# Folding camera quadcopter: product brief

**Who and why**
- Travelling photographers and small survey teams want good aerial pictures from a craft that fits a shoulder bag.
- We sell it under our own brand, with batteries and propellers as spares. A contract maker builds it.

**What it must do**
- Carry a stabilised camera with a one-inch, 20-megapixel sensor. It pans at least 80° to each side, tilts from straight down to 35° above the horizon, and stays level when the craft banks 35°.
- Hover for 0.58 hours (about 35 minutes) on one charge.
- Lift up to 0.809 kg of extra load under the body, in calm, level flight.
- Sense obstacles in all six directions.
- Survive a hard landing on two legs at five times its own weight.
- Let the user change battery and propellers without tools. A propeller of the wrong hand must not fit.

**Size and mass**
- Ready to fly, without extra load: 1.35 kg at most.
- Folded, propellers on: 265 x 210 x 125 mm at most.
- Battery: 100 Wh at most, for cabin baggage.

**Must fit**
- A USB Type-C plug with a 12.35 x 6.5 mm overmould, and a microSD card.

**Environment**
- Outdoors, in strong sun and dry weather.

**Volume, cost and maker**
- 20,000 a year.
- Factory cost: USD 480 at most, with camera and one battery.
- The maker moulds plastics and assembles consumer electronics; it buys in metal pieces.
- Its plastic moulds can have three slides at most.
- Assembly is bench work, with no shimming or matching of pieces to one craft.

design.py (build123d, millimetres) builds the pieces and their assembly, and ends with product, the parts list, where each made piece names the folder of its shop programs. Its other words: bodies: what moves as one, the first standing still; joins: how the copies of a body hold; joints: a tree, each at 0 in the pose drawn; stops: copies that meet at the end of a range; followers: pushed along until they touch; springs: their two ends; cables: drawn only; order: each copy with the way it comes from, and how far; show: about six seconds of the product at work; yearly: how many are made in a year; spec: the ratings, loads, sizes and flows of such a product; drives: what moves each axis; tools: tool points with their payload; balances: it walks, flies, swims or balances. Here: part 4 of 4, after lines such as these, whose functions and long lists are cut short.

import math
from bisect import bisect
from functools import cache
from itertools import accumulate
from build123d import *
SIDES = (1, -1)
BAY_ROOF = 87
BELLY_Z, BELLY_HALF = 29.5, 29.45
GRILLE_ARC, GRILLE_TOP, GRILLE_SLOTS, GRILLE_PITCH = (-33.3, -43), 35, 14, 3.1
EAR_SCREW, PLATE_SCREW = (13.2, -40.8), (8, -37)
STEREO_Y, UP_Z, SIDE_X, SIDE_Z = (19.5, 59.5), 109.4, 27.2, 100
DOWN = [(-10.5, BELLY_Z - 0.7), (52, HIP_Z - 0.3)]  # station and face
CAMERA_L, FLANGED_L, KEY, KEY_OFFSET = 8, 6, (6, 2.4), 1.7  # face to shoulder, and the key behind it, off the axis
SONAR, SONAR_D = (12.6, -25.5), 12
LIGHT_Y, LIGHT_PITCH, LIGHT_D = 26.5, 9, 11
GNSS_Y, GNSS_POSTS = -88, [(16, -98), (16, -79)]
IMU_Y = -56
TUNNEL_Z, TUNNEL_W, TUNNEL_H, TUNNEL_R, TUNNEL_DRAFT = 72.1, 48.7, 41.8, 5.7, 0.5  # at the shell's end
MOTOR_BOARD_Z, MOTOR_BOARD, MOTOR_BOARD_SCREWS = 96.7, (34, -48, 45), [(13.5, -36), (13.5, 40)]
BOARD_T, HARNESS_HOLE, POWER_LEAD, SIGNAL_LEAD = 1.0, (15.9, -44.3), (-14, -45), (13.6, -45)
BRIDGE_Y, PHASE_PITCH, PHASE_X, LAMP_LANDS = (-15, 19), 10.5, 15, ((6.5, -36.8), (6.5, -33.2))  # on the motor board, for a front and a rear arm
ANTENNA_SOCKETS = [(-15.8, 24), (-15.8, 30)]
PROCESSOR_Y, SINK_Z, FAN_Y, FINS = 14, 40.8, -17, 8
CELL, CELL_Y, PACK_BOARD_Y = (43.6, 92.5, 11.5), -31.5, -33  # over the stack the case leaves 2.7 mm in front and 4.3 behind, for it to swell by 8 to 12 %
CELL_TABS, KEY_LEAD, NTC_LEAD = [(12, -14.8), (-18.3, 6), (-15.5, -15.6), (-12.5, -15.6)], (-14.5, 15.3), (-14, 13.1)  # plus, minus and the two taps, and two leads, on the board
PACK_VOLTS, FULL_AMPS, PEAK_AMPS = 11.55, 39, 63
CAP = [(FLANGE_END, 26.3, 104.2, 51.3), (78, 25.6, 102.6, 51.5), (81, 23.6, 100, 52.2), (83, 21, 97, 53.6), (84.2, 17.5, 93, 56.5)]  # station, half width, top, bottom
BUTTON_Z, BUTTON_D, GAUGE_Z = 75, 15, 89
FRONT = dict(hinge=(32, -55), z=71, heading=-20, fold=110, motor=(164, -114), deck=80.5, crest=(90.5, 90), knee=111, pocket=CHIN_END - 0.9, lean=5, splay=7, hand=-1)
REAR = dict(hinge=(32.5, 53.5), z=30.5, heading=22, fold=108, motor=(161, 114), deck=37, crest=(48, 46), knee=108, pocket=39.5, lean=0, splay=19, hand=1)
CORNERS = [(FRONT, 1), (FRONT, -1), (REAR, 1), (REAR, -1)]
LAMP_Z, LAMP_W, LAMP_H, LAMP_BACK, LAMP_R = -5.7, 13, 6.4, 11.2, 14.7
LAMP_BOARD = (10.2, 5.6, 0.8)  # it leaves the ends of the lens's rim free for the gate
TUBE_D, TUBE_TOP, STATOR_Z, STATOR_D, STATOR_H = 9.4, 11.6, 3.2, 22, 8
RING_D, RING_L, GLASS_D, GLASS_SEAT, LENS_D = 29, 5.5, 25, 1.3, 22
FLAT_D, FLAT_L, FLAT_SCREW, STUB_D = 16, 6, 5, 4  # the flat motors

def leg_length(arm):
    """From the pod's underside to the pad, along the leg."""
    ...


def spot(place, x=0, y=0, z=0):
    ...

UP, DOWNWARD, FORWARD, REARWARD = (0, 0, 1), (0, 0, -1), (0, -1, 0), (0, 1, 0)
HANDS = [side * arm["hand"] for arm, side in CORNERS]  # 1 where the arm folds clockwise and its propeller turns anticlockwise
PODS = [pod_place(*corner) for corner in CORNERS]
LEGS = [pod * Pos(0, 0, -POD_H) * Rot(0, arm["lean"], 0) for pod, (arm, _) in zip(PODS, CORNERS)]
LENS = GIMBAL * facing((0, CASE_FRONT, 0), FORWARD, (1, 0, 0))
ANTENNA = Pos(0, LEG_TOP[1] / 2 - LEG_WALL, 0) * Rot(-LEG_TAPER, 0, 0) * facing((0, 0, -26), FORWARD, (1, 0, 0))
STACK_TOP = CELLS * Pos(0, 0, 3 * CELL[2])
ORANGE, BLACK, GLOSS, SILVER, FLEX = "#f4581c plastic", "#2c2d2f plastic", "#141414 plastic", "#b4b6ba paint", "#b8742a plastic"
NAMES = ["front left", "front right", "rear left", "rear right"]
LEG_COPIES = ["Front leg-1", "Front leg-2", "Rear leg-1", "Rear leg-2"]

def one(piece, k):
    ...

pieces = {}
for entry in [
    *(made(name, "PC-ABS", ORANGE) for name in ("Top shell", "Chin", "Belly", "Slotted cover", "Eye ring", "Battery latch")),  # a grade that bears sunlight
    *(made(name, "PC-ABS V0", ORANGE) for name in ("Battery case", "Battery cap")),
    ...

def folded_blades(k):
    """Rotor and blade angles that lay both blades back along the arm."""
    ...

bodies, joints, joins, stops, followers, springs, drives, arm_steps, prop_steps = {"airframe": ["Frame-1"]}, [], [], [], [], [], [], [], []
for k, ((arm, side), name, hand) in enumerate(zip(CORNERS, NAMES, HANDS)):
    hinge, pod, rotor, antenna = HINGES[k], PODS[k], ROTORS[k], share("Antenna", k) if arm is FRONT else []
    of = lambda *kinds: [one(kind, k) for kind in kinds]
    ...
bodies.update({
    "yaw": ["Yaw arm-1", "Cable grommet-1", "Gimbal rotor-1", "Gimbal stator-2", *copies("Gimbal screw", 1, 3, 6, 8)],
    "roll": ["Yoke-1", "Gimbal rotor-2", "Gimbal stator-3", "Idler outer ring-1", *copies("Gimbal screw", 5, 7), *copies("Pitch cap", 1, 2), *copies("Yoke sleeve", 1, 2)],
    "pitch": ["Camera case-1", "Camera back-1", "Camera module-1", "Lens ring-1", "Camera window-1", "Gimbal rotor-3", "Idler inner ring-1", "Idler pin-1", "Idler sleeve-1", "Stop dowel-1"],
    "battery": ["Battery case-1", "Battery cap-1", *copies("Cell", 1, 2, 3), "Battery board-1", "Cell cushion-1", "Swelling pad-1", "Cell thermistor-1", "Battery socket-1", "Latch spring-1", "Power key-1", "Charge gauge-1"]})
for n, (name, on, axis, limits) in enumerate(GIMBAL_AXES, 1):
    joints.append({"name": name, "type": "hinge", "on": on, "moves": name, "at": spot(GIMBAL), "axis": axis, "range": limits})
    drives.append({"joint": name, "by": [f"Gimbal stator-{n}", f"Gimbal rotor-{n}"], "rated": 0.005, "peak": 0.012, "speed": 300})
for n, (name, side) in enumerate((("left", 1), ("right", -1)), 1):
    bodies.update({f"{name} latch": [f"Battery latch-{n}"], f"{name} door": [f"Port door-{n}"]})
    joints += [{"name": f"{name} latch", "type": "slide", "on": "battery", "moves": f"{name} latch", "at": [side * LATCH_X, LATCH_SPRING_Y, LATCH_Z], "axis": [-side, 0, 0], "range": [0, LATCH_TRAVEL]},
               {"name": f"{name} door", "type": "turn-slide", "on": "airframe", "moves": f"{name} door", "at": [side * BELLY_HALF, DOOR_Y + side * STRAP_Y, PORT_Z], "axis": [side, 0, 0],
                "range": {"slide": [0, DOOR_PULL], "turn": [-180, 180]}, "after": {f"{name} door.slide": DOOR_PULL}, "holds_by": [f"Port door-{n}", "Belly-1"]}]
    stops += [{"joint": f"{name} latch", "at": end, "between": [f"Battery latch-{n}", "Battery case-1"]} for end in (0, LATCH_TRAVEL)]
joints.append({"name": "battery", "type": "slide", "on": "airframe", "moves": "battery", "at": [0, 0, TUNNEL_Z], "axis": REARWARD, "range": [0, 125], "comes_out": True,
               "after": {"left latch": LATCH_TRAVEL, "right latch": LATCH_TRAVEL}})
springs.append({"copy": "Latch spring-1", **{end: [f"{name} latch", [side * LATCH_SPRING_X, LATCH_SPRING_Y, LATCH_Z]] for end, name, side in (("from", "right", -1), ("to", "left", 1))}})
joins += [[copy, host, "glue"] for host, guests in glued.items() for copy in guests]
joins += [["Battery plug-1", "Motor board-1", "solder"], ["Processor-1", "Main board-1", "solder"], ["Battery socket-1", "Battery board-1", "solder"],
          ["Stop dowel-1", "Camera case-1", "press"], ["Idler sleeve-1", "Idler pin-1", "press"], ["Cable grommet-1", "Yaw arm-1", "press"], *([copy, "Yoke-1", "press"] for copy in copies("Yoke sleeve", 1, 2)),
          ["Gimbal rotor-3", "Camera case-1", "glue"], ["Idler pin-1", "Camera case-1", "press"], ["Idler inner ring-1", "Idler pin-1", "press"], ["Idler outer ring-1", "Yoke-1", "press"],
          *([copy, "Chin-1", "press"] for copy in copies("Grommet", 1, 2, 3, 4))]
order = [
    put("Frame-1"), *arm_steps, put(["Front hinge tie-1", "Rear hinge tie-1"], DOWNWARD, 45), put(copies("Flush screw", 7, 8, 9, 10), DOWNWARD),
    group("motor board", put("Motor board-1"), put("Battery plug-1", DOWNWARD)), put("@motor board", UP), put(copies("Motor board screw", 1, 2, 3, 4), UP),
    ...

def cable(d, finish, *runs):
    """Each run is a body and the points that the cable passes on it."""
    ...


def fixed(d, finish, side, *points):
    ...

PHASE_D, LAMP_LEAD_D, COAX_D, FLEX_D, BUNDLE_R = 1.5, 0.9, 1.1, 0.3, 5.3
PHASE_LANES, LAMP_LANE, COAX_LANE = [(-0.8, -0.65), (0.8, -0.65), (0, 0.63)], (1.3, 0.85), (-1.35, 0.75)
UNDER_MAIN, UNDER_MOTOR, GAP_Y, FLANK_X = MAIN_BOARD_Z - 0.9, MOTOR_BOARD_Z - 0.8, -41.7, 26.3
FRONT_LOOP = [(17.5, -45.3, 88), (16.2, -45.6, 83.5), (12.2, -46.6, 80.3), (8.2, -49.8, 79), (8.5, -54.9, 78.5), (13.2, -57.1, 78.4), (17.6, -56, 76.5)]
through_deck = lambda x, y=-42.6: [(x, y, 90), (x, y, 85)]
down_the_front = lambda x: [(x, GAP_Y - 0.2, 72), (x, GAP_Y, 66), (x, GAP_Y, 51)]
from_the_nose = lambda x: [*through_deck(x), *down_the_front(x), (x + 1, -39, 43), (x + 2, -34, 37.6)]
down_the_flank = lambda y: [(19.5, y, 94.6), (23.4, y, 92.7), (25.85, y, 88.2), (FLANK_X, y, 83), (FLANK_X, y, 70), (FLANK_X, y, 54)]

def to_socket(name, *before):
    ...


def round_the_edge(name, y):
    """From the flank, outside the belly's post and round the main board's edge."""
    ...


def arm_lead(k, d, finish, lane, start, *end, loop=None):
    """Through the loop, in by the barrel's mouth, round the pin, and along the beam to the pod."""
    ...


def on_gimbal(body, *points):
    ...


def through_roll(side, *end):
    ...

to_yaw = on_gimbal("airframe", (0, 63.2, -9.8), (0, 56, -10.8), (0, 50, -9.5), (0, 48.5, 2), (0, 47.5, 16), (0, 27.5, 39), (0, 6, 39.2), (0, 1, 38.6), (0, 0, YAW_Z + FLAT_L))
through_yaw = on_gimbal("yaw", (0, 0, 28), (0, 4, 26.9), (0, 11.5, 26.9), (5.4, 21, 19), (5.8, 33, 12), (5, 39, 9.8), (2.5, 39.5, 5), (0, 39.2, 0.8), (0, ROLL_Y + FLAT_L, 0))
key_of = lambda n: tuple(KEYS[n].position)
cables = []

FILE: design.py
for k, (arm, side) in enumerate(CORNERS):
    on_pod = lambda *points: [spot(PODS[k], x, HANDS[k] * y, z) for x, y, z in points]
    for n, lane in enumerate(PHASE_LANES):
        if arm is FRONT:
            x, y = 16.7 + 1.6 * n, BRIDGE_Y[0] + (n - 1) * PHASE_PITCH
            start = [(PHASE_X, y, UNDER_MOTOR), (x, y - 7, 95.4), (x, -39.5, 95.3), (x / 2 + 9, -43.8, 93.4)]
        else:
            x, y = PHASE_X - 1.6 * n, BRIDGE_Y[1] + (1 - n) * PHASE_PITCH
            bend = [(x, BRIDGE_Y[1] + PHASE_PITCH, 95.2)] * (n > 0) + [(16.3 - 1.1 * n, 32.7 + 1.1 * n, 95)]
            start = [(PHASE_X, y, UNDER_MOTOR), *[(x, y + 7, 95.3)] * (n > 0), *bend, *down_the_flank(34 + 1.6 * n)]
        beside = (-1.6, 1.6, 0)[n]
        cables.append(arm_lead(k, PHASE_D, "black plastic", lane, start, *on_pod((-15.4, beside, -7.6), (-11.8, beside, -6.2), (-10.4, beside, -2.6), (-10.4, beside, STATOR_Z - 1.8))))
    if arm is FRONT:
        start = [(*LAMP_LANDS[0], UNDER_MOTOR + 0.3), (10.5, -39.3, 95.8), (14.6, -42.6, 95.2), (16, -45.4, 92)]
    else:
        start = [(*LAMP_LANDS[1], UNDER_MOTOR + 0.3), (9.5, -27, 94.4), (10.4, -18, 94.3), (10.4, 29.5, 94.6), (13, 36, 94.6), *down_the_flank(38.6)]
    cables.append(arm_lead(k, LAMP_LEAD_D, "red rubber", LAMP_LANE, start, *on_pod((-14, 3.6, -7.4), (-6, 4, -8), (2, 3.8, -8), (7, 1.2, -7.2), (LAMP_BACK - LAMP_BOARD[2] - 0.4, 0, LAMP_Z))))
    if arm is FRONT:
        x, y = ANTENNA_SOCKETS[k]
        start = [(side * x, y, UNDER_MAIN - 0.5), (side * (x + 4 + 2 * k), y - 6, 35.6), (side * (-9.5 + 2 * k), 4, 35.7), (side * (k - 5), -20, 35.7), (3, -28.6, 35.9), (5, -32.4, 37.1), (7, -37, 41), (9, GAP_Y + 0.3, 48), (9.5, GAP_Y, 58), (9.5, GAP_Y - 0.2, 70), (9, -44.5, 76)]
        cables.append(arm_lead(k, COAX_D, "grey rubber", COAX_LANE, start, *on_pod((-14, -3.6, -7.4), (-7, -2.4, -7.4), (-2.6, 0, -10.4)), spot(LEGS[k], 0, 1.8, -4), spot(LEGS[k] * ANTENNA, y=19, z=1.1), loop=FRONT_LOOP[3:]))
for side in SIDES:
    cables += [
        fixed(FLEX_D, FLEX, side, *to_socket("front camera", key_of(0), (30, -113.4, 81.5), (28.5, -111.5, 87), (25, -106, 90.3), (23, -88, 90.5), (20, -70, 91), (13, -62, 92), (13, -48, 92.5), *from_the_nose(13), (19.5, -28, 36), (19.5, 1, 36))),
        fixed(FLEX_D, FLEX, side, *to_socket("tail camera", key_of(2), (21.5, 77, 39), (20.6, 62, 40), (19.5, 54, 39.5), (15, 49, 40.3), (10, 45.5, 40), (9.5, 43, 37))),
        fixed(0.8, "black rubber", side, *to_socket("sonar", (SONAR[0], SONAR[1] + SONAR_D / 2, 35), (11, -12, 33.5), (8.5, 0, 33), (8.5, 12, 33), (11.5, 15.5, 33), (14.5, 12, 33.3), (14.2, -2, 35))),
        fixed(FLEX_D, FLEX, side, key_of(4), (17.35, 21, 97.5), (17.35, 26, 95.2), *round_the_edge("fore side camera", 29.5)),
        fixed(FLEX_D, FLEX, side, key_of(5), (17.35, 57, 98.3), (17.35, 36, 98.3), (17.35, 32, 95.4), *round_the_edge("aft side camera", 31))]

cables += [
    *(fixed(FLEX_D, FLEX, side, (side * KEY_OFFSET, y, key_of(8)[2]), (6, y + 0.2 * (30 - y), 101.2), (14, 30, 100.5), (17.35, 30.2, 98), (17.35, 30.2, 95.4), *round_the_edge("top camera", 30.2)) for side, y in zip(SIDES, STEREO_Y)),
    # the leads of the belly lie in loops
    fixed(FLEX_D, FLEX, -1, *to_socket("fore down camera", (-KEY_OFFSET, DOWN[0][0], key_of(10)[2] + 0.15), (1.4, -9, 36.4), (2, -4, 35), (2, 20, 35), (3.6, 23, 35), (5.2, 20, 35), (5, 0, 35.5))),
    fixed(FLEX_D, FLEX, -1, *to_socket("aft down camera", (-KEY_OFFSET, DOWN[1][0], key_of(11)[2]), (-3, 55, 37), (-4, 57, 43), (-1, 52, 45), (3, 56, 42), (6, 57, 36), (6, 50, 33), (4, 43, 35.5))),
    fixed(0.8, "black rubber", 1, *to_socket("landing light", (LIGHT_D / 2, LIGHT_Y, 33), (9, 22.5, 32.5), (14, 21, 32.5), (17, 26, 32.5), (17, 38, 32.5), (12, 43, 32.5), (7, 43, 34.4))),
    fixed(FLEX_D, FLEX, 1, *to_socket("gimbal", (0, PLATE_SCREW[1], GRILLE_TOP), (0, -37.5, 38.5), (-6, -39, 40.5), (-8, -39, 46), (-2, -39, 49), (4, -36, 48), (4, -33, 43), (3, -32.5, 39), (3, -31.7, UNDER_MAIN))),
    fixed(0.8, "red rubber", -1, *to_socket("fan", (9, FAN_Y - 12.5, 45), (9, -32.5, 43.6), (9.6, -34, 40.5), (11.6, -32.4, 37.2), (12, -28, 36.5))),
    fixed(1.3, "red rubber", -1, *to_socket("power", (-POWER_LEAD[0], POWER_LEAD[1], MOTOR_BOARD_Z), *through_deck(14, -44.4), (14, -42.3, 76), *down_the_front(14)[1:], (12.6, -39.2, 43), (10.4, -33.4, 37.2))),
    fixed(FLEX_D, "white plastic", 1, *to_socket("motor board", (*SIGNAL_LEAD, MOTOR_BOARD_Z - 1), (14, -43.5, 93), *from_the_nose(14), (20.4, -28, 35.4), (19.4, -7, 35.4))),
    fixed(0.8, "black rubber", 1, *to_socket("receiver", (8, GNSS_Y + 13.5, BAY_ROOF + 3.3), (11, -68, 92), (12, -60, 92.6), (12.2, -49, 93), (14.4, -44, 92), *from_the_nose(15)[1:], (18.2, -27.5, 36.5))),
    fixed(FLEX_D, FLEX, -1, *to_socket("inertial module", (10, IMU_Y + 3, 93), (12, IMU_Y + 7, 93), *from_the_nose(15), (18, -27.5, 36.5))),
    cable(0.8, "black rubber", to_yaw, through_yaw, through_roll(-1, (23.5, 6.8, 0), (24.6, 2.4, 0), (23.9, 0.7, 0)), on_gimbal("pitch", (-22.2, 0, 0), (-15, 0, 0), (-9, 0, 0))),
    cable(0.5, "black rubber", to_yaw, through_yaw, through_roll(1, (23.3, FLAT_D / 2, 0))),
    cable(0.5, "black rubber", to_yaw, through_yaw), cable(0.5, "black rubber", to_yaw),
    *(cable(0.3, "nickel", ["battery", *((x, y, TUNNEL_Z + z) for y in (CELL_Y, CELL_Y - 1, PACK_BOARD_Y))]) for x, z in CELL_TABS),
    *(cable(FLEX_D, FLEX, ["battery", (0, CAP[-1][0] - depth, z), (x / 2, CAP[-1][0] - 7, 88), (x, 66, 88), *(spot(STACK_TOP, x, y, 0.3) for y in (CELL[1] - 2, 3)), (x, CELL_Y - 0.6, 88.4), (x, PACK_BOARD_Y, TUNNEL_Z + KEY_LEAD[1])])
      for x, depth, z in ((KEY_LEAD[0] - 1, 3.6, BUTTON_Z + 6), (KEY_LEAD[0] + 1, 2.7, GAUGE_Z))),
    cable(FLEX_D, FLEX, ["battery", *(spot(STACK_TOP, NTC_LEAD[0] + 5, y, 0.3) for y in (10, 3)), (NTC_LEAD[0] + 3, CELL_Y - 0.6, 88.2), (NTC_LEAD[0], PACK_BOARD_Y, TUNNEL_Z + NTC_LEAD[1])])]

spin = lambda turns: {f"{name} rotor": hand * 360 * turns for name, hand in zip(NAMES, HANDS)}
show = [{"move": {**spin(3), "pitch": -90}, "seconds": 1.2}, {"move": {**spin(6), "pitch": -20, "yaw": 70}, "seconds": 1.2},
        {"move": {**spin(9), "pitch": 25, "yaw": -60, "roll": 30}, "seconds": 1.4}, {"move": {**spin(11), "pitch": 0, "yaw": 0, "roll": 0}, "seconds": 1},
        {"move": {joint: angle + spin(11).get(joint, 0) for k in range(4) for joint, angle in folded_blades(k).items()}, "seconds": 0.8},
        *({"move": {f"{name} fold": arm["fold"] for name in names}, "seconds": 0.9} for names, arm in ((NAMES[2:], REAR), (NAMES[:2], FRONT)))]

# Each rotor lifts 2.9 N at 6,100 rpm in a hover, and 6.4 N with 0.09 N m at 9,000 rpm; a hard landing on two legs gives each 30 N
loads = [{"on": copy, "newtons": newtons, "way": UP, "at": at} for k in (0, 2)
         for copy, newtons, at in ((one("Motor base", k), 6.4, spot(PODS[k])), (LEG_COPIES[k], 30, spot(LEGS[k], z=-leg_length(CORNERS[k][0]))))]

product = {
    "name": "Folding camera quadcopter", "yearly": 20000, "balances": True,
    "pieces": pieces, "bodies": bodies, "joins": joins, "joints": joints, "stops": stops, "followers": followers, "springs": springs, "drives": drives,
    "tools": [{"on": "Lens ring-1", "at": spot(LENS, z=RING_L), "payload_kg": 0.005},  # a push-on filter
              {"on": "Belly-1", "at": [0, 0, BELLY_Z], "payload_kg": 0.809}],  # up to the greatest take-off mass
    "cables": cables, "order": order, "show": show,
    "spec": {"grams": 1191, "volts": PACK_VOLTS, "watts": 140, "run_hours": 0.58, "loads": loads},
}
